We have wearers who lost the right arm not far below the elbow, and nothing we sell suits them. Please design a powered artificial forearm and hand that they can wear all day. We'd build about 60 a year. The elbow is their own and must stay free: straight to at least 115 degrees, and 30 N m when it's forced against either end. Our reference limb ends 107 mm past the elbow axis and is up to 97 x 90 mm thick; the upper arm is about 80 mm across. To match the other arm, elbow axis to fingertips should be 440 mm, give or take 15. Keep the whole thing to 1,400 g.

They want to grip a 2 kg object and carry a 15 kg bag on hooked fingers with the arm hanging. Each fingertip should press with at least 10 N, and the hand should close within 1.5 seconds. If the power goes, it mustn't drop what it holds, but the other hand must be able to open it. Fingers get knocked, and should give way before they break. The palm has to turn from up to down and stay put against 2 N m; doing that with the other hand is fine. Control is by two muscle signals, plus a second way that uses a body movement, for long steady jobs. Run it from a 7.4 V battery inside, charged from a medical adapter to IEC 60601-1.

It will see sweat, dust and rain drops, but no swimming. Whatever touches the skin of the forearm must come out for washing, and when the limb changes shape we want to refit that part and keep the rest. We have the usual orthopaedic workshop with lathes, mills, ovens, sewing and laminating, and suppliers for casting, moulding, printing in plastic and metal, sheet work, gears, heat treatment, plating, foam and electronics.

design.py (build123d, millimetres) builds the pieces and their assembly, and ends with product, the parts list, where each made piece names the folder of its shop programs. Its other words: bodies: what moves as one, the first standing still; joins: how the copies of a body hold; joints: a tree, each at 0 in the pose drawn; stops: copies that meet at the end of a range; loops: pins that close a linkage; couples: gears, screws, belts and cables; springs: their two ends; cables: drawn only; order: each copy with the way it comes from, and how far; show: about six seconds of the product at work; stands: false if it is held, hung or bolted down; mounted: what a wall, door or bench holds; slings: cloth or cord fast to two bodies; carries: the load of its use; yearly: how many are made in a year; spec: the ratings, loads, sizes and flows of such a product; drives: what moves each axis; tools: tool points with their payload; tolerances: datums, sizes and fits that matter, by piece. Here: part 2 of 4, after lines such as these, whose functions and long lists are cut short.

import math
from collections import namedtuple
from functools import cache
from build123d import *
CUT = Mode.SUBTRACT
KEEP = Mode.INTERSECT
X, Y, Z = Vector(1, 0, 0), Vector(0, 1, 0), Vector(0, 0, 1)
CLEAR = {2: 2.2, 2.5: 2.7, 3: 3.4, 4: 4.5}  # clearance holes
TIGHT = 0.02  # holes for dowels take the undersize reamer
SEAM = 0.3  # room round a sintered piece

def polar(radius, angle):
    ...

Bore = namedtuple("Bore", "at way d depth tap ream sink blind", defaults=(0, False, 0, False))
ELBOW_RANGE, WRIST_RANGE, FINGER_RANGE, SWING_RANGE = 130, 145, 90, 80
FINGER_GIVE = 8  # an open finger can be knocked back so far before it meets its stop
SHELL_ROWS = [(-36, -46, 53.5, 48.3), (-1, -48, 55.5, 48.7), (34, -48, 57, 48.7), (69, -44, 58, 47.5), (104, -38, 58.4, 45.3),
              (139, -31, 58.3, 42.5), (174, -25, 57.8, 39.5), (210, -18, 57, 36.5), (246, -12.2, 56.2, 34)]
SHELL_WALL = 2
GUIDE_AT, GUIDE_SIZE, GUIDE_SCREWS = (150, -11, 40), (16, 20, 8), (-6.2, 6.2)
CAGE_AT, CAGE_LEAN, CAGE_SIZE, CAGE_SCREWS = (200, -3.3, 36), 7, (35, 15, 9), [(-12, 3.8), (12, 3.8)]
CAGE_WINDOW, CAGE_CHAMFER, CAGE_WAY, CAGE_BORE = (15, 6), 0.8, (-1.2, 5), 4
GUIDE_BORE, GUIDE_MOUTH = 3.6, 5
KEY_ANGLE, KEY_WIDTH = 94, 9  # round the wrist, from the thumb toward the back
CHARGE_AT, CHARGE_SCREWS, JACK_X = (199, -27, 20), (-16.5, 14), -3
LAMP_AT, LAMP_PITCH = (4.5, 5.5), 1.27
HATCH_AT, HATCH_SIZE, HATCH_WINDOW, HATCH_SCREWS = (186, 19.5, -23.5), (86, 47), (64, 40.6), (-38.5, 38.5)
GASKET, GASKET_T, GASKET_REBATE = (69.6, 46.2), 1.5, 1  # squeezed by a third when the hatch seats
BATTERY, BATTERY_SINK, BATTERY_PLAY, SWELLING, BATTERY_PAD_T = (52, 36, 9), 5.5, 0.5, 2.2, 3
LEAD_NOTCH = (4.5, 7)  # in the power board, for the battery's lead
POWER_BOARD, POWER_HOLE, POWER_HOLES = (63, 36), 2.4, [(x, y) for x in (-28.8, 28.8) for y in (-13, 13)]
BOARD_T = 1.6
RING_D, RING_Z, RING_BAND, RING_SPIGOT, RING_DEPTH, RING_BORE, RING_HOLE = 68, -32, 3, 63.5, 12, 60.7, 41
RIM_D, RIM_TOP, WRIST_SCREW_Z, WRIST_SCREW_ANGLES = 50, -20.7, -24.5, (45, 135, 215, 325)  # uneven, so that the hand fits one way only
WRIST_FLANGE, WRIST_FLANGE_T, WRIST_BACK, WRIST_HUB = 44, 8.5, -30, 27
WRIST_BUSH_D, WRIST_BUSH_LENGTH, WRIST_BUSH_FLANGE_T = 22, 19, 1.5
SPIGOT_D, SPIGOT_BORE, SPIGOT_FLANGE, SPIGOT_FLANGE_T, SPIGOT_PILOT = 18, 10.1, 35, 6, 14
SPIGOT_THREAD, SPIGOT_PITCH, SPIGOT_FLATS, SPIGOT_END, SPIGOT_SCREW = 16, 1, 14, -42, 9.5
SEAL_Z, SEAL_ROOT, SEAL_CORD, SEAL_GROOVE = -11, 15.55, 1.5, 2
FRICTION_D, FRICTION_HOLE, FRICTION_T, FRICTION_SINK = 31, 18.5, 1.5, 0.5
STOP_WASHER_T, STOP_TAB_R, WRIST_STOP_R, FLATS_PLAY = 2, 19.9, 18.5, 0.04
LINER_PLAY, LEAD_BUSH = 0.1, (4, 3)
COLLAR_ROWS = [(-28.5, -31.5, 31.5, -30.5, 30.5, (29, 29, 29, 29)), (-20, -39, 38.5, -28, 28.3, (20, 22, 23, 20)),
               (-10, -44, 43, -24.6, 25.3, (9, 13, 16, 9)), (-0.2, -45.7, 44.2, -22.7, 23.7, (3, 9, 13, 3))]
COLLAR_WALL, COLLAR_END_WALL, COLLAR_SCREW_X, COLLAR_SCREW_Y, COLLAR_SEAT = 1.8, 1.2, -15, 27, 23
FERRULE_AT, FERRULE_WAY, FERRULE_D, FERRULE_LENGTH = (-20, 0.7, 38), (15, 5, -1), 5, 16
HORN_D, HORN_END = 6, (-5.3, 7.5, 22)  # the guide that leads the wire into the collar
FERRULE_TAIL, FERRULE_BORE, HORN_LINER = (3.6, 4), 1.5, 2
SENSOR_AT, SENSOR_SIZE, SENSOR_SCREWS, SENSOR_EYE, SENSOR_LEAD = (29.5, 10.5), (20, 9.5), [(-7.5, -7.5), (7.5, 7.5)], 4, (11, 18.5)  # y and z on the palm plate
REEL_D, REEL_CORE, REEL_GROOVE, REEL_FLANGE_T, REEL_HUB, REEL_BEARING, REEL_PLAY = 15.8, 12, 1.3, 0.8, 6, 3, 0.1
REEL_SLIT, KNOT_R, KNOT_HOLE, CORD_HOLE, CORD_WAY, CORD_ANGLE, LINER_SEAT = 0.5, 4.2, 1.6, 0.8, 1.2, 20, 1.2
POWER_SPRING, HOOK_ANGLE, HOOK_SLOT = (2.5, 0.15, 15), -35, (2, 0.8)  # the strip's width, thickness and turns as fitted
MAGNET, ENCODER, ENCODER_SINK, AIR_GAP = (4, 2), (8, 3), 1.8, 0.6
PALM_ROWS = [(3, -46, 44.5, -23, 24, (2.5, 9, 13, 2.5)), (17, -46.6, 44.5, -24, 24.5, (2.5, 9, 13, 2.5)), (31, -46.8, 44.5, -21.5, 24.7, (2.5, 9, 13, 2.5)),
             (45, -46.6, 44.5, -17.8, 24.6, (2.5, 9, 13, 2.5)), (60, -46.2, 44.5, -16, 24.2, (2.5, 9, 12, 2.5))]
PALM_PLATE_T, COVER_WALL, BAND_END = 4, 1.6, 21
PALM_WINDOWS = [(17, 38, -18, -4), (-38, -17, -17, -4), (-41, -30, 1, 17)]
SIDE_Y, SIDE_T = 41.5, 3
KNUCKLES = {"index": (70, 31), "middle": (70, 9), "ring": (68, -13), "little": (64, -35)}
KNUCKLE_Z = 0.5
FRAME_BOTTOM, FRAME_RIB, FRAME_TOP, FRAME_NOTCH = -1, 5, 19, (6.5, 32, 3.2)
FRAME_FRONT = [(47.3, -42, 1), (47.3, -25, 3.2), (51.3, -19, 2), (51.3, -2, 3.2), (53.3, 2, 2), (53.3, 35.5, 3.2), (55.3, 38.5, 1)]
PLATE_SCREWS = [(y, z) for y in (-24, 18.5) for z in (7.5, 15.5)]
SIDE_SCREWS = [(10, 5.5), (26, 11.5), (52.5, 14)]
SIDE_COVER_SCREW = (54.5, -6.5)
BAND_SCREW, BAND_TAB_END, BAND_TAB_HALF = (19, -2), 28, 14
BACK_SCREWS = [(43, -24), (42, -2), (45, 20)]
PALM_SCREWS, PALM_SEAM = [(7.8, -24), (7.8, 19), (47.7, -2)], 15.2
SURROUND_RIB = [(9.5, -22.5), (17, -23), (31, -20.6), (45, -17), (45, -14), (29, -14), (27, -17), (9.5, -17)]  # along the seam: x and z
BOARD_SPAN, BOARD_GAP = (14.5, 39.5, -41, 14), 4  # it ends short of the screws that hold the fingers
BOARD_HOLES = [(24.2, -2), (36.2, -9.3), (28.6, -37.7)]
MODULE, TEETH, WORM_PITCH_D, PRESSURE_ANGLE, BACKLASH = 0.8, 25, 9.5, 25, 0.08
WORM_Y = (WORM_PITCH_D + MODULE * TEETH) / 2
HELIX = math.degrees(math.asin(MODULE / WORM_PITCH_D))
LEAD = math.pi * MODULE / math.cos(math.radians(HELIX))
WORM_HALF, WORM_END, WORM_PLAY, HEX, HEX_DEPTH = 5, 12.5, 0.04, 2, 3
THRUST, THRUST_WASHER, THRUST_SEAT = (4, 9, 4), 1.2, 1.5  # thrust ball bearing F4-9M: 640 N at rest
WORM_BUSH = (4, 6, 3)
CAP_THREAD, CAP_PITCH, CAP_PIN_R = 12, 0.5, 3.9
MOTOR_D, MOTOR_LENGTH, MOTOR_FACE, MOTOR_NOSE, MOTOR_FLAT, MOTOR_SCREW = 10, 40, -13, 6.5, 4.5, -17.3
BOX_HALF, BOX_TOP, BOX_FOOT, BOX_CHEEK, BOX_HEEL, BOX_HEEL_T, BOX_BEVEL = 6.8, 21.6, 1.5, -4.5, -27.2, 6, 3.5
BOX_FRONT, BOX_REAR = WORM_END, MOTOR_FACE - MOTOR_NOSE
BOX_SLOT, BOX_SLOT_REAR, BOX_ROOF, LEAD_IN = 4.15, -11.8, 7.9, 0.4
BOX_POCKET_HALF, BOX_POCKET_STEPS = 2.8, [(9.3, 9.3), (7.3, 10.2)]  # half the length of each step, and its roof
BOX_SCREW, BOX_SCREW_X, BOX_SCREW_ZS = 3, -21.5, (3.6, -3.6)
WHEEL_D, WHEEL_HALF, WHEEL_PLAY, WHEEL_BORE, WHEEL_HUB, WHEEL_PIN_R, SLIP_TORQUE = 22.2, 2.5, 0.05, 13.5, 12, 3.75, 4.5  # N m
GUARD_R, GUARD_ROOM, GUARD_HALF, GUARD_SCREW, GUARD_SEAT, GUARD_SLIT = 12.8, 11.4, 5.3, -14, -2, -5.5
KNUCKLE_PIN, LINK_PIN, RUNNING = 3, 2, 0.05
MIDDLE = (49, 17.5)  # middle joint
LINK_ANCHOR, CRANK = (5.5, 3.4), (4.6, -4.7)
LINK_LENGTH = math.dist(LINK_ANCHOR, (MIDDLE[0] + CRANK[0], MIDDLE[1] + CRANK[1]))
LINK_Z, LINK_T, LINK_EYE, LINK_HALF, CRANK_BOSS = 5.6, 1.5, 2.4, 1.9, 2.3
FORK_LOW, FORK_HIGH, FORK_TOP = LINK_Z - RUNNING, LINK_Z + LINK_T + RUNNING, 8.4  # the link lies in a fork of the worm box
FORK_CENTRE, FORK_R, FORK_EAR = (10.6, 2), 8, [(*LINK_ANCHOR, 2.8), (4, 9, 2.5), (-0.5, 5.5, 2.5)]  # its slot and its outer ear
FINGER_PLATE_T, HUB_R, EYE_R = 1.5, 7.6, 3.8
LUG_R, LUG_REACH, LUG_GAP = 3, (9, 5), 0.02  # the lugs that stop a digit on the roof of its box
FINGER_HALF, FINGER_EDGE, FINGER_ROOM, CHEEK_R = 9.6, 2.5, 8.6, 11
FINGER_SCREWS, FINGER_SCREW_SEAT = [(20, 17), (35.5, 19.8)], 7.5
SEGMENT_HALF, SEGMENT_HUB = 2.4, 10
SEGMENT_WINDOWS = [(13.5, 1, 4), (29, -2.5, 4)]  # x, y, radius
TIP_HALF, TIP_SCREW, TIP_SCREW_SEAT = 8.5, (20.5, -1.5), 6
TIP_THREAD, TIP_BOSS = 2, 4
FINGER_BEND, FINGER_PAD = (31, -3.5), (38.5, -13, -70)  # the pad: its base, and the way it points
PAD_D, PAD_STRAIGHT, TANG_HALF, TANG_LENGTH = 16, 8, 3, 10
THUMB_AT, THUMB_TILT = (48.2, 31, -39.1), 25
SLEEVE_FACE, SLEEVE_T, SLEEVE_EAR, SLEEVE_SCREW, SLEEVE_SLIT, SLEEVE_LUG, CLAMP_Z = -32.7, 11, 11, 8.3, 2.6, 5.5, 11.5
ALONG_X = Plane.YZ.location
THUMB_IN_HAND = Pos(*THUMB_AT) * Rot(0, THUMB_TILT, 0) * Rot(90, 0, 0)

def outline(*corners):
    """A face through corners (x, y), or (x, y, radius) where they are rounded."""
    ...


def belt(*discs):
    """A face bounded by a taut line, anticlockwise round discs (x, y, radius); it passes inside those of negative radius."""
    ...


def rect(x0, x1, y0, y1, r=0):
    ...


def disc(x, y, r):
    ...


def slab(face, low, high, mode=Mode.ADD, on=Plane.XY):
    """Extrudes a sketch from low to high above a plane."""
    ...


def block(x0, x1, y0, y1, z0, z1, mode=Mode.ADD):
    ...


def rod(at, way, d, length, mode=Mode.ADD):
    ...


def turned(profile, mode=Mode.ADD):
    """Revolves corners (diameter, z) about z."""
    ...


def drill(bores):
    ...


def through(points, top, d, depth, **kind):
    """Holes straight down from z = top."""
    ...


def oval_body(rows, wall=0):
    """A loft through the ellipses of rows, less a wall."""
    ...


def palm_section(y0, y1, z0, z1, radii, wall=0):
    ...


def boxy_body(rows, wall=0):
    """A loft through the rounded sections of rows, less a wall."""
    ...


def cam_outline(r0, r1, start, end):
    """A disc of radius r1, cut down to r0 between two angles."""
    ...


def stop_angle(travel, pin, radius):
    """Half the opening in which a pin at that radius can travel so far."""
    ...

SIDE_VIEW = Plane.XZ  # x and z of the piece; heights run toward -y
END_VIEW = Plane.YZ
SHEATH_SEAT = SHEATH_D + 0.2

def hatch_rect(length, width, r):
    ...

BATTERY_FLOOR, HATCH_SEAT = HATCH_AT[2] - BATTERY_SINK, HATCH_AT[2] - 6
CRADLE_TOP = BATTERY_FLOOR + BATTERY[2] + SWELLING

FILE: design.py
def make_hatch():
    """Hollow under the battery's floor."""
    x, y, z = HATCH_AT
    with BuildPart() as hollow:
        add(oval_body(SHELL_ROWS, SHELL_WALL))
        slab(hatch_rect(HATCH_SIZE[0] - 4, HATCH_SIZE[1] - 4, 2), -50, z - 1.8, KEEP)
        slab(hatch_rect(HATCH_WINDOW[0], HATCH_SIZE[1], 0), BATTERY_FLOOR - 1.5, z, CUT)
        for u in HATCH_SCREWS:
            rod((x + u, y, z), -Z, 9, 25, CUT)
    with BuildPart() as hatch:
        add(oval_body(SHELL_ROWS))
        slab(hatch_rect(HATCH_SIZE[0] - 0.6, HATCH_SIZE[1] - 0.6, 3.7), -50, z, KEEP)
        slab(hatch_rect(HATCH_WINDOW[0] - 0.6, HATCH_WINDOW[1] - 0.6, 1), z, CRADLE_TOP)
        add(hollow.part, mode=CUT)
        slab(hatch_rect(BATTERY[0] + 2 * BATTERY_PLAY, BATTERY[1] + 2 * BATTERY_PLAY, 0), BATTERY_FLOOR, CRADLE_TOP, CUT)
        block(x - HATCH_WINDOW[0] / 2 + 1.6, x, y - LEAD_NOTCH[1] / 2, y + LEAD_NOTCH[1] / 2, BATTERY_FLOOR, CRADLE_TOP, CUT)  # way for the battery's lead
        drill(through([(x + u, y) for u in (-15, 15)], BATTERY_FLOOR, 6, 2) + through([(x + u, y + v) for u, v in POWER_HOLES], CRADLE_TOP, 1.7, 7))
        drill([b for u in HATCH_SCREWS for b in (Bore((x + u, y, z), -Z, CLEAR[3], 20), Bore((x + u, y, HATCH_SEAT), -Z, 6, 20))])
    return hatch.part


def battery_pad_plan():
    return hatch_rect(BATTERY[0] - 4, BATTERY[1] - 4, 3)


def make_battery_pad():
    """Holds the pouch off the board, and gives way as it swells."""
    with BuildPart() as pad:
        slab(battery_pad_plan(), 0, BATTERY_PAD_T)
    return pad.part


def make_hatch_gasket():
    with BuildPart() as gasket:
        slab(hatch_rect(*GASKET, 3), 0, GASKET_T)
        slab(hatch_rect(*HATCH_WINDOW, 1), 0, GASKET_T, CUT)
    return gasket.part


def power_board_corners():
    x, y, (depth, width) = POWER_BOARD[0] / 2, POWER_BOARD[1] / 2, LEAD_NOTCH
    return [(-x, -y), (x, -y), (x, y), (-x, y), (-x, width / 2), (depth - x, width / 2), (depth - x, -width / 2), (-x, -width / 2)]


def make_power_board():
    with BuildPart() as board:
        slab(outline(*power_board_corners()), 0, BOARD_T)
        drill(through(POWER_HOLES, BOARD_T, POWER_HOLE, BOARD_T))
    return board.part


GUIDE_SEAT = 5


def make_cable_guide():
    """As the elbow nears its stop, the coupler runs through it into the end of the sheath."""
    length, width, height = GUIDE_SIZE
    with BuildPart() as guide:
        slab(rect(-length / 2, length / 2, -width / 2, width / 2, 4), 0, height)
        fillet(guide.faces().sort_by(Axis.Z)[-1].edges(), 2.5)
        drill([Bore((length / 2, 0, height / 2), -X, GUIDE_BORE, length, sink=GUIDE_MOUTH)])
        rod((-length / 2, 0, height / 2), X, SHEATH_SEAT, 9, CUT)
        drill([b for y in GUIDE_SCREWS for b in (Bore((0, y, height), -Z, 3.2, height), Bore((0, y, height), -Z, 5.8, height - GUIDE_SEAT))])
    return guide.part


CAGE_HOLES = through(CAGE_SCREWS, CAGE_SIZE[2], 3.2, CAGE_SIZE[2])
CAGE_BORES = [Bore((side * CAGE_SIZE[0] / 2, *CAGE_WAY), -X * side, CAGE_BORE, (CAGE_SIZE[0] - CAGE_WINDOW[0]) / 2 + 2, sink=CAGE_BORE + 2) for side in (1, -1)]


def cage_plan():
    return rect(-CAGE_SIZE[0] / 2, CAGE_SIZE[0] / 2, -CAGE_SIZE[1] / 2, CAGE_SIZE[1] / 2, 3)


def cage_window():
    length, width = CAGE_WINDOW
    return Pos(0, CAGE_WAY[0]) * rect(-length / 2, length / 2, -width / 2, width / 2, 2.5)


def make_coupler_cage():
    """The wire's coupler slides through it. With the elbow straight it stands in the window, where it is unscrewed to take the hand off."""
    with BuildPart() as cage:
        slab(cage_plan(), 0, CAGE_SIZE[2])
        chamfer(cage.faces().sort_by(Axis.Z)[-1].edges(), CAGE_CHAMFER)
        slab(cage_window(), 0, CAGE_SIZE[2], CUT)
        drill(CAGE_HOLES + CAGE_BORES)
    return cage.part


JACK_FACE, JACK_PANEL, CHARGE_SEAT = 11, 2.5, 5


def make_charge_block():
    """z runs out from the shell."""
    with BuildPart() as housing:
        slab(outline((-21, 0), (21, 0), (21, 7.5, 1.5), (8, 7.5, 1), (8, 13, 1.5), (-21, 13, 1.5)), -9, 9, on=SIDE_VIEW)
        drill([Bore((JACK_X, 0, 13), -Z, 11, 13 - JACK_FACE), Bore((JACK_X, 0, 13), -Z, 8 + SEAM, 13), Bore((*LAMP_AT, 13), -Z, 3.2, 13)])
        slab(belt((JACK_X, 0, 7), (*LAMP_AT, 2.2)), 0, JACK_FACE - JACK_PANEL, CUT)
        drill([b for x in CHARGE_SCREWS for b in (Bore((x, 0, 13), -Z, 3.2, 13), Bore((x, 0, 13), -Z, 6, 13 - CHARGE_SEAT))])
    return housing.part


# ================================================================ wrist
WRIST_SCREWS = [(Z * WRIST_SCREW_Z, Vector(polar(1, angle))) for angle in WRIST_SCREW_ANGLES]
RING_FACE, RING_END = RING_Z + RING_BAND, RING_Z - RING_DEPTH
RING_OUTSIDE = [(RING_SPIGOT - 1.4, RING_END), (RING_SPIGOT, RING_END + 1), (RING_SPIGOT, RING_Z), (RING_D, RING_Z), (RING_D, RING_FACE - 0.6), (RING_D - 1.2, RING_FACE)]
RIM_OUTSIDE = [(RIM_D, RING_FACE), (RIM_D, RIM_TOP - 0.4), (RIM_D - 0.8, RIM_TOP)]
RIM_INSIDE = [(WRIST_FLANGE + 1, RIM_TOP), (WRIST_FLANGE, RIM_TOP - 0.5), (WRIST_FLANGE, WRIST_BACK), (RING_HOLE, WRIST_BACK)]
RING_HOLES = [Bore(at + out * RIM_D / 2, -out, CLEAR[3], 3.5, sink=6.8) for at, out in WRIST_SCREWS]


def make_wrist_ring():
    """The hand plugs into its rim, and is held by four screws that lie under the collar. A notch takes the shell's key."""
    with BuildPart() as ring:
        turned([*RING_OUTSIDE, *RIM_OUTSIDE, *RIM_INSIDE, (RING_HOLE, RING_Z), (RING_BORE, RING_Z), (RING_BORE, RING_END)])
        drill(RING_HOLES)
        slab(Rot(0, 0, KEY_ANGLE) * rect(RING_BORE / 2 - 3, RING_D / 2, -KEY_WIDTH / 2, KEY_WIDTH / 2), RING_END, RING_Z, CUT)
    return ring.part


HUB_END, FLANGE_TOP, FRICTION_SEAT = -SPIGOT_FLANGE_T - WRIST_BUSH_FLANGE_T, WRIST_BACK + WRIST_FLANGE_T, WRIST_BACK + FRICTION_SINK
WRIST_OUTSIDE = [(WRIST_HUB - 1, HUB_END), (WRIST_HUB, HUB_END - 0.5), (WRIST_HUB, FLANGE_TOP), (WRIST_FLANGE - 0.1, FLANGE_TOP),
                 (WRIST_FLANGE - 0.1, WRIST_BACK + 0.4), (WRIST_FLANGE - 0.9, WRIST_BACK)]
WRIST_INSIDE = [(WRIST_BUSH_D + 1, HUB_END), (WRIST_BUSH_D, HUB_END - 0.5), (WRIST_BUSH_D, HUB_END - WRIST_BUSH_LENGTH - 0.5),
                (SPIGOT_D + 0.5, HUB_END - WRIST_BUSH_LENGTH - 0.5), (SPIGOT_D + 0.5, FRICTION_SEAT)]
FRICTION_RECESS = [(FRICTION_D + 0.3, WRIST_BACK), (FRICTION_D + 0.3, FRICTION_SEAT)]
WRIST_STOP_AT = polar(WRIST_STOP_R, 270)
WRIST_HOLES = ([Bore(at + out * WRIST_FLANGE / 2, -out, 3, 7, tap=6, blind=True) for at, out in WRIST_SCREWS]
               + through([WRIST_STOP_AT], FLANGE_TOP, 3 - TIGHT, WRIST_FLANGE_T, ream=True))


def make_wrist_housing():
    with BuildPart() as housing:
        turned([*WRIST_OUTSIDE, *FRICTION_RECESS, *WRIST_INSIDE[::-1]])
        drill(WRIST_HOLES)
    return housing.part


WRIST_BUSH_END = HUB_END - WRIST_BUSH_LENGTH
WRIST_BUSH_OUTSIDE = [(WRIST_BUSH_D - 0.6, WRIST_BUSH_END), (WRIST_BUSH_D + 0.08, WRIST_BUSH_END + 1), (WRIST_BUSH_D + 0.08, HUB_END), (WRIST_HUB, HUB_END), (WRIST_HUB, -SPIGOT_FLANGE_T)]


def make_wrist_bush():
    with BuildPart() as bush:
        turned([*WRIST_BUSH_OUTSIDE, (SPIGOT_D + 1, -SPIGOT_FLANGE_T), (SPIGOT_D, -SPIGOT_FLANGE_T - 0.5), (SPIGOT_D, WRIST_BUSH_END)])
    return bush.part


STOP_WASHER_Z = FRICTION_SEAT - FRICTION_T - STOP_WASHER_T
JOURNAL = SPIGOT_D - 0.18  # the bush closes by 0.1 as it is pressed in
JOURNAL_END, RELIEF, RELIEF_WIDTH = WRIST_BACK + 1, SPIGOT_THREAD - 1.5, 2
SPIGOT_OUTSIDE = [(RELIEF, SPIGOT_END), (SPIGOT_THREAD, SPIGOT_END + 0.75), (SPIGOT_THREAD, JOURNAL_END), (JOURNAL - 1, JOURNAL_END), (JOURNAL, JOURNAL_END + 1),
                  (JOURNAL, -SPIGOT_FLANGE_T), (SPIGOT_FLANGE, -SPIGOT_FLANGE_T), (SPIGOT_FLANGE, 0), (SPIGOT_PILOT - 0.1, 0), (SPIGOT_PILOT - 0.1, 2), (SPIGOT_PILOT - 1.1, 2.5)]
SPIGOT_GROOVES = [(SEAL_ROOT, SEAL_Z - SEAL_GROOVE / 2, SEAL_Z + SEAL_GROOVE / 2), (RELIEF, JOURNAL_END - RELIEF_WIDTH, JOURNAL_END)]
SPIGOT_SCREWS = [(x * SPIGOT_SCREW, y * SPIGOT_SCREW) for x in (1, -1) for y in (1, -1)]
COLLAR_DOWEL = Bore((0, -SPIGOT_FLANGE / 2, -SPIGOT_FLANGE_T / 2), Y, 3 - TIGHT, 6, ream=True, blind=True)
SPIGOT_HOLES = [*through(SPIGOT_SCREWS, 0, 3, SPIGOT_FLANGE_T, tap=SPIGOT_FLANGE_T), COLLAR_DOWEL]


def make_spigot():
    with BuildPart() as spigot:
        turned([*SPIGOT_OUTSIDE, (SPIGOT_BORE, 2.5), (SPIGOT_BORE, SPIGOT_END)])
        for root, low, high in SPIGOT_GROOVES:
            turned([(root, low), (SPIGOT_D + 1, low), (SPIGOT_D + 1, high), (root, high)], CUT)
        for side in (1, -1):  # flats that carry the stop washer
            block(side * SPIGOT_FLATS / 2, side * SPIGOT_D, -10, 10, SPIGOT_END, JOURNAL_END - RELIEF_WIDTH / 2, CUT)
        drill(SPIGOT_HOLES)
    return spigot.part


def make_friction_washer():
    with BuildPart() as washer:
        slab(disc(0, 0, FRICTION_D / 2), 0, FRICTION_T)
        Hole(FRICTION_HOLE / 2)
    return washer.part


def stop_washer_plan():
    """Its tab meets a pin at both ends of the wrist's turn, which saves the wires."""
    opening = stop_angle(2 * WRIST_RANGE, 3, WRIST_STOP_R)
    return cam_outline(FRICTION_D / 2 + 0.5, STOP_TAB_R, 270 - opening, 270 + opening)


def stop_washer_eye():
    """Milled to the spigot's flats, so that the hand doesn't rock."""
    flat, thread = (SPIGOT_FLATS + FLATS_PLAY) / 2, SPIGOT_THREAD / 2 + 0.15
    return rect(-flat, flat, -thread, thread, 4)


def make_stop_washer():
    with BuildPart() as washer:
        slab(stop_washer_plan(), 0, STOP_WASHER_T)
        slab(stop_washer_eye(), 0, STOP_WASHER_T, CUT)
    return washer.part


FERRULE = Plane(FERRULE_AT, z_dir=FERRULE_WAY)
FERRULE_OUTSIDE = [(FERRULE_TAIL[0] - 0.6, FERRULE_TAIL[1]), (FERRULE_TAIL[0], FERRULE_TAIL[1] - 0.3), (FERRULE_TAIL[0], 0), (FERRULE_D, 0),
                   (FERRULE_D, 0.6 - FERRULE_LENGTH), (FERRULE_D - 1.2, -FERRULE_LENGTH)]
FERRULE_HOLE = Bore((0, 0, -FERRULE_LENGTH), Z, FERRULE_BORE, FERRULE_LENGTH + FERRULE_TAIL[1], sink=3.2)


def make_ferrule():
    """It reaches back over the wrist ring. Its mouth is flared: as the hand turns, the cord lays itself round the shell."""
    with BuildPart() as ferrule:
        turned([(0, FERRULE_TAIL[1]), *FERRULE_OUTSIDE, (0, -FERRULE_LENGTH)])
        drill([FERRULE_HOLE])
    return ferrule.part


def horn_path():
    return Edge.make_tangent_arc(FERRULE.offset(FERRULE_TAIL[1]).origin, FERRULE.z_dir, HORN_END)


def horn(mouth, d, mode=Mode.ADD):
    """The ferrule's seat, and the bend from it into the collar."""
    rod(FERRULE_AT, FERRULE.z_dir, mouth, FERRULE_TAIL[1], mode)
    sweep(FERRULE.offset(FERRULE_TAIL[1]) * disc(0, 0, d / 2), horn_path(), mode=mode)


def collar_half(side):
    """The base of the hand, in two halves that close round the spigot's flange. It turns with the hand, and shuts the palm plate's windows."""
    with BuildPart() as room:
        add(boxy_body(COLLAR_ROWS, COLLAR_WALL))
        block(COLLAR_ROWS[-1][0] - COLLAR_END_WALL, 1, -50, 50, -40, 40, CUT)
        block(-SPIGOT_FLANGE_T - 1, 0, -5, 5, -40, 40, CUT)  # saddle
        for y in (COLLAR_SCREW_Y, -COLLAR_SCREW_Y):
            rod((COLLAR_SCREW_X, y, -40), Z, 8, 80, CUT)
    add(boxy_body(COLLAR_ROWS))
    if side > 0:
        horn(HORN_D, HORN_D)
        ahead = Vector(FERRULE_WAY[:2])
        slab(outline((1, -1.5), (1, -12), (14, -15), (13, -8), (7, -2.5)), -1, 1, on=Plane(FERRULE_AT, x_dir=ahead, z_dir=ahead.cross(Z)))  # its web
    add(room.part, mode=CUT)
    rod((-SPIGOT_FLANGE_T - 2, 0, 0), X, SPIGOT_FLANGE + SEAM, 10, CUT)
    block(-30, 1, -50, 50, 0, -side * 40, CUT)


def make_back_collar():
    with BuildPart() as collar:
        collar_half(1)
        horn(FERRULE_TAIL[0] + 0.2, HORN_LINER + 0.4, CUT)
        reach = SENSOR_SIZE[0] / 2 + SEAM  # the end wall is open for the pull sensor and its lead
        block(-COLLAR_END_WALL - 1, 0, SENSOR_LEAD[0] - 3, SENSOR_AT[0] + reach, 0, SENSOR_AT[1] + reach, CUT)
        for y in (COLLAR_SCREW_Y, -COLLAR_SCREW_Y):
            drill([Bore((COLLAR_SCREW_X, y, 0), Z, CLEAR[3], 30), Bore((COLLAR_SCREW_X, y, COLLAR_SEAT), Z, 6.2, 9)])
    return collar.part


def make_palm_collar():
    with BuildPart() as collar:
        collar_half(-1)
        drill(through([(COLLAR_SCREW_X, y) for y in (COLLAR_SCREW_Y, -COLLAR_SCREW_Y)], 0, 4, 9) + through([(-SPIGOT_FLANGE_T / 2, 0)], 0, 3 + SEAM, 21.3))
    return collar.part


# ================================================================ the pull cord's reel (z along its axis, 0 at the palm plate)
REEL_FACE = -REEL_PLAY - POWER_SPRING[0] - SEAM
CORD_Z = REEL_FACE - REEL_FLANGE_T - REEL_GROOVE / 2
REEL_BACK = 2 * CORD_Z - REEL_FACE
ENCODER_Z = ENCODER_SINK - SENSOR_SIZE[1]
REEL_END, REEL_TIP, REEL_JOURNAL, REEL_ROOM = ENCODER_Z + AIR_GAP, PALM_PLATE_T - 0.5, REEL_BEARING - REEL_PLAY, REEL_D + 2 * SEAM
REEL_SPRING_SIDE = [(REEL_JOURNAL - 0.8, REEL_TIP), (REEL_JOURNAL, REEL_TIP - 0.4), (REEL_JOURNAL, -REEL_PLAY), (REEL_HUB - 0.6, -REEL_PLAY), (REEL_HUB, -REEL_PLAY - 0.3),
                    (REEL_HUB, REEL_FACE), (REEL_D, REEL_FACE)]
REEL_MAGNET_SIDE = [(REEL_HUB - 0.4, REEL_END), (REEL_HUB, REEL_END + 0.2), (REEL_HUB, REEL_BACK), (REEL_D, REEL_BACK)]
CORD_GROOVE = (REEL_CORE, CORD_Z - REEL_GROOVE / 2, CORD_Z + REEL_GROOVE / 2)
SLIT_Y = -REEL_BEARING / 2
MAGNET_SEAT = Bore((0, 0, REEL_END), Z, MAGNET[0] + REEL_PLAY, MAGNET[1], sink=MAGNET[0] + 0.7)
KNOT_HOLES = [Bore((0, KNOT_R, REEL_BACK), Z, KNOT_HOLE, REEL_FACE - REEL_BACK), Bore((0, REEL_CORE / 2, CORD_Z), -Y, CORD_HOLE, REEL_CORE / 2 - KNOT_R, blind=True)]
LINER_END = Vector(LINER_SEAT - SENSOR_SIZE[0] / 2, SENSOR_EYE, CORD_Z)


def make_reel():
    """It runs in the palm plate and in its case. The cord is knotted in its core, the spring hooks into its slit, and its end carries the magnet."""
    core, low, high = CORD_GROOVE
    with BuildPart() as reel:
        turned([(0, REEL_TIP), *REEL_SPRING_SIDE, *REEL_MAGNET_SIDE[::-1], (0, REEL_END)])
        turned([(core, low), (REEL_ROOM, low), (REEL_ROOM, high), (core, high)], CUT)
        block(-REEL_HUB, REEL_HUB, SLIT_Y - REEL_SLIT, SLIT_Y, REEL_FACE + REEL_PLAY, 0, CUT)
        drill([MAGNET_SEAT, *KNOT_HOLES])
    return reel.part


def make_reel_case():
    """Its wall is the spring's barrel, and keeps the cord in its groove."""
    half, height = SENSOR_SIZE[0] / 2, SENSOR_SIZE[1]
    depth, width = HOOK_SLOT
    slant = Vector(polar(1, CORD_ANGLE))
    with BuildPart() as case:
        slab(rect(-half, half, -half, half, 2.5), -height, 0)
        drill([Bore((0, 0, 0), -Z, REEL_ROOM, SEAM - REEL_BACK, sink=REEL_ROOM + 0.6), Bore((0, 0, REEL_BACK - SEAM), -Z, REEL_HUB + SEAM, height),
               Bore((0, 0, -height), Z, ENCODER[0] + 0.2, ENCODER_SINK, sink=ENCODER[0] + 1), *through(SENSOR_SCREWS, 0, CLEAR[2], height)])
        slab(Rot(0, 0, HOOK_ANGLE) * rect(0, REEL_ROOM / 2 + depth, POWER_SPRING[1] - width, POWER_SPRING[1]), REEL_FACE, 0, CUT)
        drill([Bore(LINER_END, -X, HORN_LINER + 0.2, LINER_SEAT), Bore(LINER_END - slant / 2, slant, CORD_WAY, half)])
    return case.part


# ================================================================ palm
SENSOR_SCREWS_IN_HAND = [(SENSOR_AT[0] + y, SENSOR_AT[1] + z) for y, z in SENSOR_SCREWS]
PALM_PLATE_HOLES = (through([(0, 0)], PALM_PLATE_T, SPIGOT_PILOT, PALM_PLATE_T) + through(SPIGOT_SCREWS, PALM_PLATE_T, CLEAR[3], PALM_PLATE_T)
                    + [Bore((y, z, 0), Z, CLEAR[3], PALM_PLATE_T, sink=6.8) for y, z in PLATE_SCREWS] + [Bore((*SENSOR_AT, 0), Z, REEL_BEARING, PALM_PLATE_T, sink=REEL_BEARING + 0.6)]
                    + through(SENSOR_SCREWS_IN_HAND, PALM_PLATE_T, 2, PALM_PLATE_T, tap=PALM_PLATE_T) + through([SENSOR_LEAD], PALM_PLATE_T, LEAD_BUSH[0] + LINER_PLAY, PALM_PLATE_T))


def palm_plate_plan():
    return palm_section(*PALM_ROWS[0][1:], wall=-0.3)


def palm_plate_windows():
    return [rect(*window, 4) for window in PALM_WINDOWS]


def make_palm_plate():
    with BuildPart() as plate:
        slab(palm_plate_plan(), 0, PALM_PLATE_T)
        for window in palm_plate_windows():
            slab(window, 0, PALM_PLATE_T, CUT)
        drill(PALM_PLATE_HOLES)
    return plate.part


FRAME_SEAT, CHANNEL, WALL_Y = KNUCKLE_Z + BOX_FOOT, BOX_HALF + 0.05, KNUCKLES["index"][1] + BOX_HALF + 0.05
FRAME_END = FRAME_FRONT[-1][0]


def frame_plan():
    """The floor, with two posts reaching back to the palm plate and a bay between them for the cables."""
    back = PALM_PLATE_T
    radial, ulnar, outer = KNUCKLES["middle"][1] + CHANNEL, KNUCKLES["ring"][1] - CHANNEL, KNUCKLES["little"][1] + CHANNEL
    return outline(*FRAME_FRONT, (FRAME_END, SIDE_Y), (back, SIDE_Y), (back, radial), (15.5, radial, 3.2), (15.5, ulnar, 3.2), (back, ulnar), (back, outer), (19, outer, 3.2), (19, -42, 1))


def frame_window():
    """Room for the thumb's motor and sleeve."""
    return rect(6.5, 33, 21.3, WALL_Y, 3.2)


def frame_towers():
    """What rises to full height: the wall at the thumb side with its cross beam, the posts, and the boss under the band."""
    return [outline((0, 12), (11.5, 12), (11.5, WALL_Y), (65, WALL_Y), (65, 45), (0, 45)), rect(0, 11.5, -30, -18), disc(*BAND_SCREW, 3.2)]


def frame_channels():
    """One step for each worm box."""
    return [rect(12 if name == "index" else 6, 65, y - CHANNEL - 2 * (name == "little"), y + CHANNEL) for name, (_, y) in KNUCKLES.items()]


BOX_SCREWS_IN_HAND = [(x + BOX_SCREW_X, y - z) for x, y in KNUCKLES.values() for z in BOX_SCREW_ZS]
FLOOR_T = FRAME_SEAT - FRAME_BOTTOM

FRAME_HOLES = ([Bore((x, y, FRAME_BOTTOM), Z, CLEAR[BOX_SCREW], FLOOR_T) for x, y in BOX_SCREWS_IN_HAND]
               + [Bore((x, y, FRAME_BOTTOM), Z, CLEAR[2.5], FRAME_RIB - FRAME_BOTTOM) for x, y in BACK_SCREWS]
               + [Bore((x, y, FRAME_BOTTOM), Z, 2, FRAME_RIB - FRAME_BOTTOM, tap=FRAME_RIB - FRAME_BOTTOM) for x, y in BOARD_HOLES]
               + [Bore((x, y, FRAME_BOTTOM), Z, 2.5, 5.6, tap=4.8, blind=True) for x, y in PALM_SCREWS[:2]]
               + [Bore((*PALM_SCREWS[2], FRAME_BOTTOM), Z, 2.5, FRAME_RIB - FRAME_BOTTOM, tap=FRAME_RIB - FRAME_BOTTOM)])
BAND_HOLE = Bore((*BAND_SCREW, FRAME_TOP), -Z, 2.5, 8, tap=6.5, blind=True)
FRAME_SIDE_HOLES = ([Bore((PALM_PLATE_T, y, z), X, 3, 7.5, tap=7.5) for y, z in PLATE_SCREWS]
                    + [Bore((x, SIDE_Y, z), -Y, 2.5, SIDE_Y - WALL_Y + 0.5, tap=SIDE_Y - WALL_Y + 0.5) for x, z in SIDE_SCREWS])


def make_palm_frame():
    plan = frame_plan() - frame_window()
    with BuildPart() as frame:
        slab(plan, FRAME_BOTTOM, FRAME_RIB)
        for channel in frame_channels():
            slab(channel, FRAME_SEAT, FRAME_RIB, CUT)
        for tower in frame_towers():
            slab(plan & tower, FRAME_SEAT, FRAME_TOP)
        start, end, top = FRAME_NOTCH
        block(start, end, WALL_Y - 4, SIDE_Y, FRAME_BOTTOM, top, CUT)  # way in for the thumb's motor and sleeve
        drill([*FRAME_HOLES, BAND_HOLE, *FRAME_SIDE_HOLES])
    return frame.part


def in_hand(x, y):
    """x and z in the palm of a point of the thumb's drive."""
    p = (THUMB_IN_HAND * Pos(x, y)).position
    return p.X, p.Z


SLEEVE_MID = SLEEVE_FACE - SLEEVE_T / 2
SLEEVE_SCREWS = [in_hand(SLEEVE_MID, WORM_Y + v) for v in (SLEEVE_SCREW, -SLEEVE_SCREW)]
SIDE_PLATE_HOLES = through([*SIDE_SCREWS, SIDE_COVER_SCREW], SIDE_T, CLEAR[2.5], SIDE_T) + through(SLEEVE_SCREWS, SIDE_T, CLEAR[2.5], SIDE_T, sink=5.7)
POCKET_REAR, POCKET_R = SLEEVE_FACE - 0.4, 12.2


def side_plate_plan():
    """Closes the thumb side of the palm, and shields the first knuckle. Drawn as seen from outside, so its x runs to the wrist."""
    edge = WORM_Y + 10.7
    corners = [(PALM_PLATE_T, 24), (PALM_PLATE_T, -23), (*in_hand(POCKET_REAR, 1.7), 1), (*in_hand(POCKET_REAR, edge), 2), (*in_hand(0.5, edge), 3),
               (66, -3, 6), (79, -1, 9), (79, 20, 9), (58, 24.2, 20), (30, 24.7, 60)]
    return outline(*[(-x, *rest) for x, *rest in corners])


def side_plate_holes():
    return [b._replace(at=(-b.at[0], *b.at[1:])) for b in SIDE_PLATE_HOLES]


def make_side_plate():
    with BuildPart() as plate:
        slab(side_plate_plan(), 0, SIDE_T)
        drill(side_plate_holes())
    return plate.part


def band_plan(grow):
    """Its seam with the back cover steps forward round a tab."""
    start, end, y, half = PALM_PLATE_T + SEAM, BAND_END + grow, BAND_SCREW[1], BAND_TAB_HALF + grow
    tab = [(end, y - half), (BAND_TAB_END + grow, y - half, 3 + grow), (BAND_TAB_END + grow, y + half, 3 + grow), (end, y + half)]
    return outline((start, -50), (end, -50), *tab, (end, SIDE_Y - SEAM), (start, SIDE_Y - SEAM))


def dorsal_shell(plan):
    add(boxy_body(PALM_ROWS))
    add(boxy_body(PALM_ROWS, COVER_WALL), mode=CUT)
    slab(plan, FRAME_BOTTOM, 30, KEEP)


BAND_SEAT = 24


def make_back_band():
    with BuildPart() as band:
        dorsal_shell(band_plan(-SEAM / 2))
        rod((*BAND_SCREW, FRAME_TOP), Z, 7, BAND_SEAT - FRAME_TOP)
        block(BAND_END - 5, BAND_END + 2, -30, 34, 21.4, 22.6)  # tongue under the back cover
        slab(rect(BAND_END - 5, BAND_END + 2, -30, 34) & band_plan(-SEAM / 2), 22.6, 23.6)
        drill([Bore((*BAND_SCREW, FRAME_TOP), Z, CLEAR[2.5], 8), Bore((*BAND_SCREW, BAND_SEAT), Z, 5.2, 3)])
    return band.part


def make_back_cover():
    """The fingers slide out from under it."""
    with BuildPart() as cover:
        dorsal_shell(rect(BAND_END, PALM_ROWS[-1][0] - 0.1, -50, SIDE_Y - SEAM) - band_plan(SEAM / 2))
        block(KNUCKLES["little"][0] - CHEEK_R - 0.5, 61, -50, -40, FRAME_BOTTOM, KNUCKLE_Z + CHEEK_R + 2, CUT)
        for (_, y0), (x1, y1) in zip(list(KNUCKLES.values()), list(KNUCKLES.values())[1:]):  # webs between the knuckles
            block(x1 - 18.3, x1 - 16.8, y1 + CHANNEL + SEAM, y0 - CHANNEL - SEAM, FRAME_RIB, 23.4)
        block(BAND_END + 4, FRAME_END, WALL_Y + 1.9, SIDE_Y - SEAM, FRAME_TOP, 23.4)  # it rests on the frame's wall
        for x, y in BACK_SCREWS:
            rod((x, y, FRAME_RIB), Z, 7, 23.6 - FRAME_RIB)
            drill([Bore((x, y, FRAME_RIB), Z, 3.5, 7)])
    return cover.part


def thumb_pocket(grow):
    """Room for the thumb's drive to swing in."""
    r = POCKET_R + grow
    slab(outline((WORM_Y + r, -30), (WORM_Y + r, r, r - 0.1), (-30, r), (-30, -30)), POCKET_REAR - grow, 30, CUT, on=Plane(THUMB_IN_HAND * ALONG_X))


PALM_SEAT = -13


def palm_shell(y0, y1):
    """The palm side of the hand, between two heights across it."""
    front = [(x, y) for x, y, _ in FRAME_FRONT]
    plan = lambda wall: outline((0, -50), (front[0][0] - wall, -50), *[(x - wall, y) for x, y in front[1:]], (FRAME_END - wall, 50), (0, 50))
    with BuildPart() as room:
        add(boxy_body(PALM_ROWS, COVER_WALL))
        slab(plan(COVER_WALL), -30, 0, KEEP)
        for x, y in PALM_SCREWS:
            rod((x, y, 1), -Z, 6, 30, CUT)
            rod((x, y, PALM_SEAT + 2), -Z, 7.2, 30, CUT)
        lining = THUMB_AT[1] - POCKET_R
        block(28, 60, lining - COVER_WALL, lining + 3, -30, -6, CUT)
    add(boxy_body(PALM_ROWS))
    slab(plan(0) & rect(PALM_PLATE_T + SEAM, 70, y0, y1), -30, FRAME_BOTTOM, KEEP)
    add(room.part, mode=CUT)
    for x, y in PALM_SCREWS:
        drill([Bore((x, y, 0), -Z, CLEAR[2.5], 30), Bore((x, y, PALM_SEAT), -Z, 5, 20)])


def make_palm_cover():
    """It goes on last: under it lie all the plugs, and the screws of the three outer fingers."""
    with BuildPart() as cover:
        palm_shell(-50, PALM_SEAM - SEAM)
    return cover.part


def make_thumb_surround():
    """The part of the palm that the thumb swings in."""
    with BuildPart() as surround:
        palm_shell(PALM_SEAM, SIDE_Y)
        slab(disc(*SIDE_COVER_SCREW, 3.2), -SIDE_Y, 4.6 - SIDE_Y, on=SIDE_VIEW)
        slab(outline(*SURROUND_RIB), -PALM_SEAM - 2, -PALM_SEAM, on=SIDE_VIEW)
        thumb_pocket(0)
        block(PALM_PLATE_T, 30, SIDE_Y - SEAM, 50, -30, 0, CUT)
        drill([Bore((SIDE_COVER_SCREW[0], SIDE_Y, SIDE_COVER_SCREW[1]), -Y, 3.5, 6)])
        key = THUMB_IN_HAND * Pos(SLEEVE_MID, 5, CLAMP_Z) * Rot(90, 0, 0)  # a key reaches the thumb's friction screw
        rod(key.position, Plane(key).z_dir, 5, 12, CUT)
    return surround.part


def make_control_board():
    """Its parts face the palm, so its y runs to the little finger."""
    x0, x1, y0, y1 = BOARD_SPAN
    with BuildPart() as board:
        slab(rect(x0, x1, -y1, -y0), 0, BOARD_T)
        drill(through([(x, -y) for x, y in BOARD_HOLES], BOARD_T, CLEAR[2], BOARD_T))
    return board.part


# ================================================================ digit drive
def box_plan():
    heel, cheek = BOX_FOOT + BOX_HEEL_T, BOX_SLOT_REAR - 0.6
    return outline((BOX_HEEL, BOX_FOOT), (cheek, BOX_FOOT, 2.1), (cheek, BOX_CHEEK, 2), (BOX_FRONT, BOX_CHEEK, 4), (BOX_FRONT, BOX_TOP),
                   (BOX_REAR, BOX_TOP), (BOX_REAR, heel, 2.1), (BOX_HEEL, heel, 0.5))


def box_pockets():
    """Seen from the palm: the seat of the guard, the slot for the plates and the two steps of the pocket for the wheel, each with its roof."""
    return [(rect(BOX_REAR, BOX_FRONT + 4, -BOX_SLOT, BOX_SLOT, 2.1), BOX_FOOT), (rect(BOX_SLOT_REAR, BOX_FRONT + 4, -BOX_SLOT, BOX_SLOT, 2.1), BOX_ROOF),
            *[(rect(-length, length, -BOX_POCKET_HALF, BOX_POCKET_HALF, 2.1), roof) for length, roof in BOX_POCKET_STEPS]]


def dowel_holes(points, top, d, depth):
    """Reamed for a pressed dowel, with a lead-in."""
    return through(points, top, d - TIGHT, depth, ream=True, sink=d + 0.6)


THRUST_END = WORM_HALF + THRUST[2]
CAP_REAR, CHAMBER_D = THRUST_END - THRUST_SEAT, CAP_THREAD - CAP_PITCH
BUSH_END = -THRUST_END - WORM_BUSH[2] - 0.1
BOX_PIN_HOLES = dowel_holes([(0, 0)], BOX_HALF, KNUCKLE_PIN, 2 * BOX_HALF) + through([LINK_ANCHOR], FORK_TOP, LINK_PIN - TIGHT, FORK_TOP - BOX_SLOT, ream=True)
BOX_FOOT_HOLES = ([Bore((BOX_SCREW_X, BOX_FOOT, z), Y, BOX_SCREW, BOX_HEEL_T + 1, tap=BOX_HEEL_T + 1) for z in BOX_SCREW_ZS]
                  + [Bore((GUARD_SCREW, BOX_FOOT, 0), Y, 2, 6.3, tap=5.3, blind=True)])
SET_SCREW_DEPTH = WORM_Y - MOTOR_D / 2 - BOX_FOOT + 0.3
SET_SCREW_HOLE = Bore((MOTOR_SCREW, BOX_FOOT, 0), Y, 2.5, SET_SCREW_DEPTH, tap=SET_SCREW_DEPTH)
# steps of the worm's bore from the front: diameter, and the x at which it ends
BOX_BORE = [(CAP_THREAD, CAP_REAR - 1), (CHAMBER_D, -CAP_REAR), (THRUST[1], -THRUST_END), (WORM_BUSH[1], BUSH_END), (WORM_BUSH[0] + 1, MOTOR_FACE)]
BOX_SEATS = [Bore((x, WORM_Y, 0), way, d, 1, sink=d + 2 * LEAD_IN) for x, way, d in ((-CAP_REAR, -X, THRUST[1]), (-THRUST_END, -X, WORM_BUSH[1]), (BOX_REAR, X, MOTOR_D))]


def make_worm_box():
    """Worm and bearings go in from the front, the gearmotor from the rear. It is packed with lithium grease.
    The link's pin is held at both ends, in the cheek and in an ear over it: the link's 450 N as the wheel slips press these seats with 110 MPa."""
    with BuildPart() as box:
        slab(box_plan(), -BOX_HALF, BOX_HALF)
        slab(belt(*FORK_EAR), BOX_HALF, FORK_TOP)
        slab(Pos(*FORK_CENTRE) * outline((-FORK_R, -10), (10, -10), (10, FORK_R), (-FORK_R, FORK_R, FORK_R)), FORK_LOW, FORK_HIGH, CUT)
        for side in (1, -1):
            slab(outline((BOX_TOP - BOX_BEVEL, side * BOX_HALF), (BOX_TOP, side * BOX_HALF), (BOX_TOP, side * (BOX_HALF - BOX_BEVEL))), BOX_REAR, BOX_FRONT, CUT, on=END_VIEW)
        for pocket, roof in box_pockets():
            slab(pocket, -roof, -BOX_CHEEK, CUT, on=SIDE_VIEW)
        mouth = BOX_SLOT + LEAD_IN
        slab(outline((BOX_CHEEK, -mouth), (BOX_CHEEK + LEAD_IN, -BOX_SLOT), (BOX_CHEEK + LEAD_IN, BOX_SLOT), (BOX_CHEEK, mouth)), BOX_REAR, BOX_FRONT, CUT, on=END_VIEW)
        drill([Bore((BOX_FRONT, WORM_Y, 0), -X, d, BOX_FRONT - end) for d, end in BOX_BORE] + [Bore((BOX_REAR, WORM_Y, 0), X, MOTOR_D, MOTOR_NOSE)])
        drill([*BOX_SEATS, *BOX_PIN_HOLES, *BOX_FOOT_HOLES, SET_SCREW_HOLE])
    return box.part


WORM_D, WORM_ROOT, WORM_JOURNAL = WORM_PITCH_D + 2 * MODULE, WORM_PITCH_D - 2.5 * MODULE, THRUST[0] - 0.03
FLANK = math.tan(math.radians(PRESSURE_ANGLE))
WORM_TIP = LEAD / 2 - 2.5 * MODULE * FLANK  # width of the groove at its root
HEX_PILOT, HEX_PILOT_DEPTH, HEX_MOUTH = HEX + 0.05, HEX_DEPTH + 1.2, 2.8


def worm_end(journal):
    return [(journal - 0.6, WORM_END), (journal, WORM_END - 0.3), (journal, WORM_HALF), (WORM_D, WORM_HALF)]


def make_worm():
    """Single start, right-handed, alike at both ends. The gearhead's hexagon drives one socket; in the other, a 2 mm key winds the digit open without power."""
    root, rim = WORM_ROOT / 2, WORM_D / 2 + 0.1
    wide = WORM_TIP / 2 + (rim - root) * FLANK
    groove = Solid.sweep(Plane.XZ * outline((root, -WORM_TIP / 2), (rim, -wide), (rim, wide), (root, WORM_TIP / 2)), Edge.make_helix(LEAD, LEAD, root), is_frenet=True)
    end = [(0, WORM_END), *worm_end(WORM_JOURNAL)]
    with BuildPart() as worm:
        turned([*end, *[(d, -z) for d, z in end[::-1]]])
        for side in (1, -1):
            drill([Bore((0, 0, side * WORM_END), -Z * side, HEX_PILOT, HEX_PILOT_DEPTH, sink=HEX_MOUTH)])
            slab(hexagon(HEX_PILOT), side * (WORM_END - HEX_DEPTH), side * WORM_END, CUT)
        for turn in range(-3, 3):
            add(Pos(0, 0, turn * LEAD) * groove, mode=CUT, clean=False)
    return worm.part


WHEEL_R, WHEEL_FACE = MODULE * TEETH / 2 / math.cos(math.radians(HELIX)), WHEEL_HALF - WHEEL_PLAY
WHEEL_MOUTH, THROAT_R = WHEEL_BORE + 0.6, WORM_PITCH_D / 2 - MODULE


def tooth_gap(z):
    """What the worm's thread rolls out of the wheel at a height z; toward the faces the thread stands further off, and its flanks are steeper."""
    wrap = math.asin(2 * z / WORM_PITCH_D)
    shift = WORM_Y - WORM_PITCH_D / 2 * math.cos(wrap) - WHEEL_R
    root, rim = WORM_Y - math.sqrt((WORM_PITCH_D / 2 + 1.25 * MODULE) ** 2 - z ** 2), WHEEL_D / 2 + 0.2
    flanks = []
    for side in (-1, 1):
        slope = FLANK * math.cos(wrap) + side * LEAD / math.pi / WORM_PITCH_D * math.sin(wrap)
        involute = lambda r: math.tan(a := math.acos(min(WHEEL_R / math.hypot(1, slope) / r, 1))) - a
        at_pitch = (LEAD * wrap / math.tau + side * (LEAD / 4 + BACKLASH / 2 - shift * slope)) / WHEEL_R
        radii = [root + (rim - root) * k / 4 for k in range(5)]
        flanks.append(Edge.make_spline([Vector(*polar(r, math.degrees(at_pitch + side * (involute(r) - involute(WHEEL_R)))), z) for r in radii], parameters=range(5)))
    return Wire([flanks[0], Edge.make_line(flanks[0] @ 1, flanks[1] @ 1), flanks[1], Edge.make_line(flanks[1] @ 0, flanks[0] @ 0)])


def make_worm_wheel():
    """A ring of hard-drawn CuSn8 that grips its hub through a tolerance ring. It is throated: its teeth wrap 62 degrees of the worm, and bear across their whole width."""
    gap = Solid.make_loft([tooth_gap(WHEEL_FACE * k / 2) for k in range(-2, 3)])
    with BuildPart() as wheel:
        Cylinder(WHEEL_D / 2, 2 * WHEEL_FACE)
        Torus(WORM_Y, THROAT_R, mode=CUT)
        add([Rot(0, 0, (k + 0.5) * 360 / TEETH) * gap for k in range(TEETH)], mode=CUT)
        drill(through([(0, 0)], WHEEL_FACE, WHEEL_BORE, 2 * WHEEL_FACE, sink=WHEEL_MOUTH))
    return wheel.part


WHEEL_PINS = [(WHEEL_PIN_R, 0), (-WHEEL_PIN_R, 0)]
WHEEL_HUB_HOLES = dowel_holes(WHEEL_PINS, WHEEL_HALF, LINK_PIN, 2 * WHEEL_HALF)
WHEEL_HUB_OUTSIDE = [(WHEEL_HUB - 0.6, WHEEL_HALF), (WHEEL_HUB, WHEEL_HALF - 0.5), (WHEEL_HUB, -WHEEL_HALF)]


def make_wheel_hub():
    """Pinned between the digit's two plates; it runs on the knuckle pin."""
    with BuildPart() as hub:
        turned([(0, WHEEL_HALF), *WHEEL_HUB_OUTSIDE, (0, -WHEEL_HALF)])
        drill(WHEEL_HUB_HOLES + through([(0, 0)], WHEEL_HALF, KNUCKLE_PIN + RUNNING, 2 * WHEEL_HALF, sink=KNUCKLE_PIN + 0.6))
    return hub.part


CAP_FLOOR = THRUST_END + WORM_PLAY
BEARING_CAP_OUTSIDE = [(CAP_THREAD - 0.8, CAP_REAR), (CAP_THREAD, CAP_REAR + 0.4), (CAP_THREAD, BOX_FRONT)]
BEARING_CAP_INSIDE = [(THRUST[1] + 0.6, CAP_REAR), (THRUST[1], CAP_REAR + 0.3), (THRUST[1], CAP_FLOOR), (THRUST[0] + 0.6, CAP_FLOOR), (THRUST[0], CAP_FLOOR + 0.3), (THRUST[0], BOX_FRONT)]
BEARING_CAP_HOLES = through([(CAP_PIN_R, 0), (-CAP_PIN_R, 0)], BOX_FRONT, 1.5, 1.8, blind=True)


def make_bearing_cap():
    """The worm's front journal runs in it. A pin spanner screws it in against the thrust bearing, and so sets the end play."""
    with BuildPart() as cap:
        turned([*BEARING_CAP_OUTSIDE, *BEARING_CAP_INSIDE[::-1]])
        drill(BEARING_CAP_HOLES)
    return cap.part


def make_wheel_guard():
    """Closes the box round the wheel; only the plates pass through its two slits."""
    r, room, top, rear = GUARD_R, GUARD_ROOM, BOX_ROOF - SEAM, GUARD_SCREW - 2.3
    u = lambda t: outline((t, top), (-t, top), (-t, -t, t - 0.01), (t, -t, t - 0.01))
    with BuildPart() as guard:
        slab(u(r) & rect(-r, r, -r, BOX_CHEEK), -GUARD_HALF, GUARD_HALF)
        slab(u(r) & rect(0, r, -r, top), -WHEEL_HALF, WHEEL_HALF)
        slab(outline((rear, BOX_FOOT), (rear, BOX_CHEEK - 2, 1), (0, BOX_CHEEK - 2), (0, BOX_FOOT)), SEAM - BOX_SLOT, BOX_SLOT - SEAM)
        slab(u(room), -PLATE_OUT - SEAM, PLATE_OUT + SEAM, CUT)
        for side in (1, -1):
            block(GUARD_SLIT, r, -r, top, side * (WHEEL_HALF - SEAM), side * (PLATE_OUT + SEAM), CUT)
        drill([Bore((GUARD_SCREW, BOX_FOOT, 0), -Y, CLEAR[2], 10), Bore((GUARD_SCREW, GUARD_SEAT, 0), -Y, 4.1, 10)])
        block(rear, GUARD_SCREW, GUARD_SEAT - 10, GUARD_SEAT, -2.05, 2.05, CUT)
    return guard.part


# ================================================================ fingers
PLATE_OUT = WHEEL_HALF + FINGER_PLATE_T
KNUCKLE_HOLES = through([(0, 0)], FINGER_PLATE_T, KNUCKLE_PIN + 0.1, FINGER_PLATE_T)
HUB_PIN_HOLES = dowel_holes(WHEEL_PINS, FINGER_PLATE_T, LINK_PIN, FINGER_PLATE_T)
TAPPING_HOLE, TAPPING_PILOT, TAPPING_HEAD = 2.4, 1.7, 4.5
FINGER_PLATE_HOLES = KNUCKLE_HOLES + through(FINGER_SCREWS, FINGER_PLATE_T, TAPPING_HOLE, FINGER_PLATE_T)
FINGER_PIN_HOLES = HUB_PIN_HOLES + dowel_holes([MIDDLE], FINGER_PLATE_T, KNUCKLE_PIN, FINGER_PLATE_T)


def knocked(x, y, give=FINGER_GIVE):
    """Where a point of the worm box lies in a finger that is bent back to its stop."""
    p = Vector(x, y).rotate(Axis.Z, -give)
    return p.X, p.Y


def hub_lugs(give, travel):
    """Anticlockwise round a plate's hub: the lugs that meet the box's roof when the digit has gone so far back, and so far forward."""
    height, (front, rear) = BOX_ROOF - LUG_GAP - LUG_R, LUG_REACH
    return [(*knocked(front, height, give), LUG_R), (0, 0, HUB_R), (*knocked(-rear, height, -travel), LUG_R)]


def finger_plate_plan(grow=0):
    """It ducks under the worm box's nose, and arches over the link's crank."""
    discs = [*hub_lugs(FINGER_GIVE, FINGER_RANGE), (0, 0, HUB_R), (12.5, 4, 7), (44.2, 11.7, -3), (*MIDDLE, EYE_R), (36, 19.8, 3.2), (19, 16.8, 3.2), (*knocked(12.3, 9.6), -2)]
    return belt(*[(x, y, r + grow) for x, y, r in discs])


def make_finger_plate():
    with BuildPart() as plate:
        slab(finger_plate_plan(), 0, FINGER_PLATE_T)
        drill(FINGER_PLATE_HOLES + FINGER_PIN_HOLES)
    return plate.part


SPINE_HOLES = through(FINGER_SCREWS, 2 * WHEEL_HALF, TAPPING_HOLE, 2 * WHEEL_HALF)


def spine_plan():
    return (outline((*knocked(BOX_FRONT + SEAM, 15), 1), (43, 15.5), (43, 27.1), (*knocked(BOX_FRONT + SEAM, 24.5), 1)) - disc(*MIDDLE, SEGMENT_HUB + 0.4)).faces()[0]


def make_spine():
    """The bright back of the first segment; it keeps the two plates apart."""
    with BuildPart() as spine:
        slab(spine_plan(), 0, 2 * WHEEL_HALF)
        drill(SPINE_HOLES)
    return spine.part


LINK_HOLES = through([(0, 0), (LINK_LENGTH, 0)], LINK_T, LINK_PIN + RUNNING, LINK_T, ream=True)


def link_plan():
    neck = [(LINK_EYE + 0.6, LINK_HALF + 1.5), (LINK_LENGTH - LINK_EYE - 0.6, LINK_HALF + 1.5)]
    return belt((0, 0, LINK_EYE), *[(x, -y, -1.5) for x, y in neck], (LINK_LENGTH, 0, LINK_EYE), *[(x, y, -1.5) for x, y in neck[::-1]])


def make_link():
    with BuildPart() as link:
        slab(link_plan(), 0, LINK_T)
        drill(LINK_HOLES)
    return link.part


def from_pad(pad, along, across):
    """A point near a fingertip pad: along the way it points."""
    x, y, angle = pad
    p = Vector(x, y) + Vector(polar(along, angle)) + Vector(polar(across, angle + 90))
    return p.X, p.Y


def tang(pad):
    return [(*from_pad(pad, TANG_LENGTH - 1, side * (TANG_HALF - 1)), 1) for side in (-1, 1)]


def segment_plan(grow=0):
    discs = [(0, 0, SEGMENT_HUB), (13, -9.5, -4), (*from_pad(FINGER_PAD, -2, -TANG_HALF - 4), -4), *tang(FINGER_PAD),
             (*from_pad(FINGER_PAD, -2.5, TANG_HALF + 2.1), -2.1), (*from_pad(FINGER_PAD, -7.5, 5.2), 2), (*FINGER_BEND, 7)]
    return belt(*[(x, y, r + grow) for x, y, r in discs])


SEGMENT_HOLES = (through([(0, 0)], SEGMENT_HALF, KNUCKLE_PIN + RUNNING, 2 * SEGMENT_HALF, ream=True) + through([TIP_SCREW], SEGMENT_HALF, TIP_THREAD, 2 * SEGMENT_HALF, tap=2 * SEGMENT_HALF)
                 + dowel_holes([CRANK], FORK_LOW, LINK_PIN, FORK_LOW + SEGMENT_HALF))
SEGMENT_LIGHTENING = [Bore((x, y, SEGMENT_HALF), -Z, 2 * r, 2 * SEGMENT_HALF) for x, y, r in SEGMENT_WINDOWS]


def make_outer_segment():
    with BuildPart() as segment:
        slab(segment_plan(), -SEGMENT_HALF, SEGMENT_HALF)
        slab(disc(*CRANK, CRANK_BOSS), SEGMENT_HALF, FORK_LOW)
        drill(SEGMENT_HOLES + SEGMENT_LIGHTENING)
    return segment.part


def finger_cover_plan(inset=0):
    return belt(*[(x, y, r - inset) for x, y, r in ((0, 0, CHEEK_R), (29, -20, -20), (*MIDDLE, SEGMENT_HUB - 0.4), (14, 13.5, 7.7))])
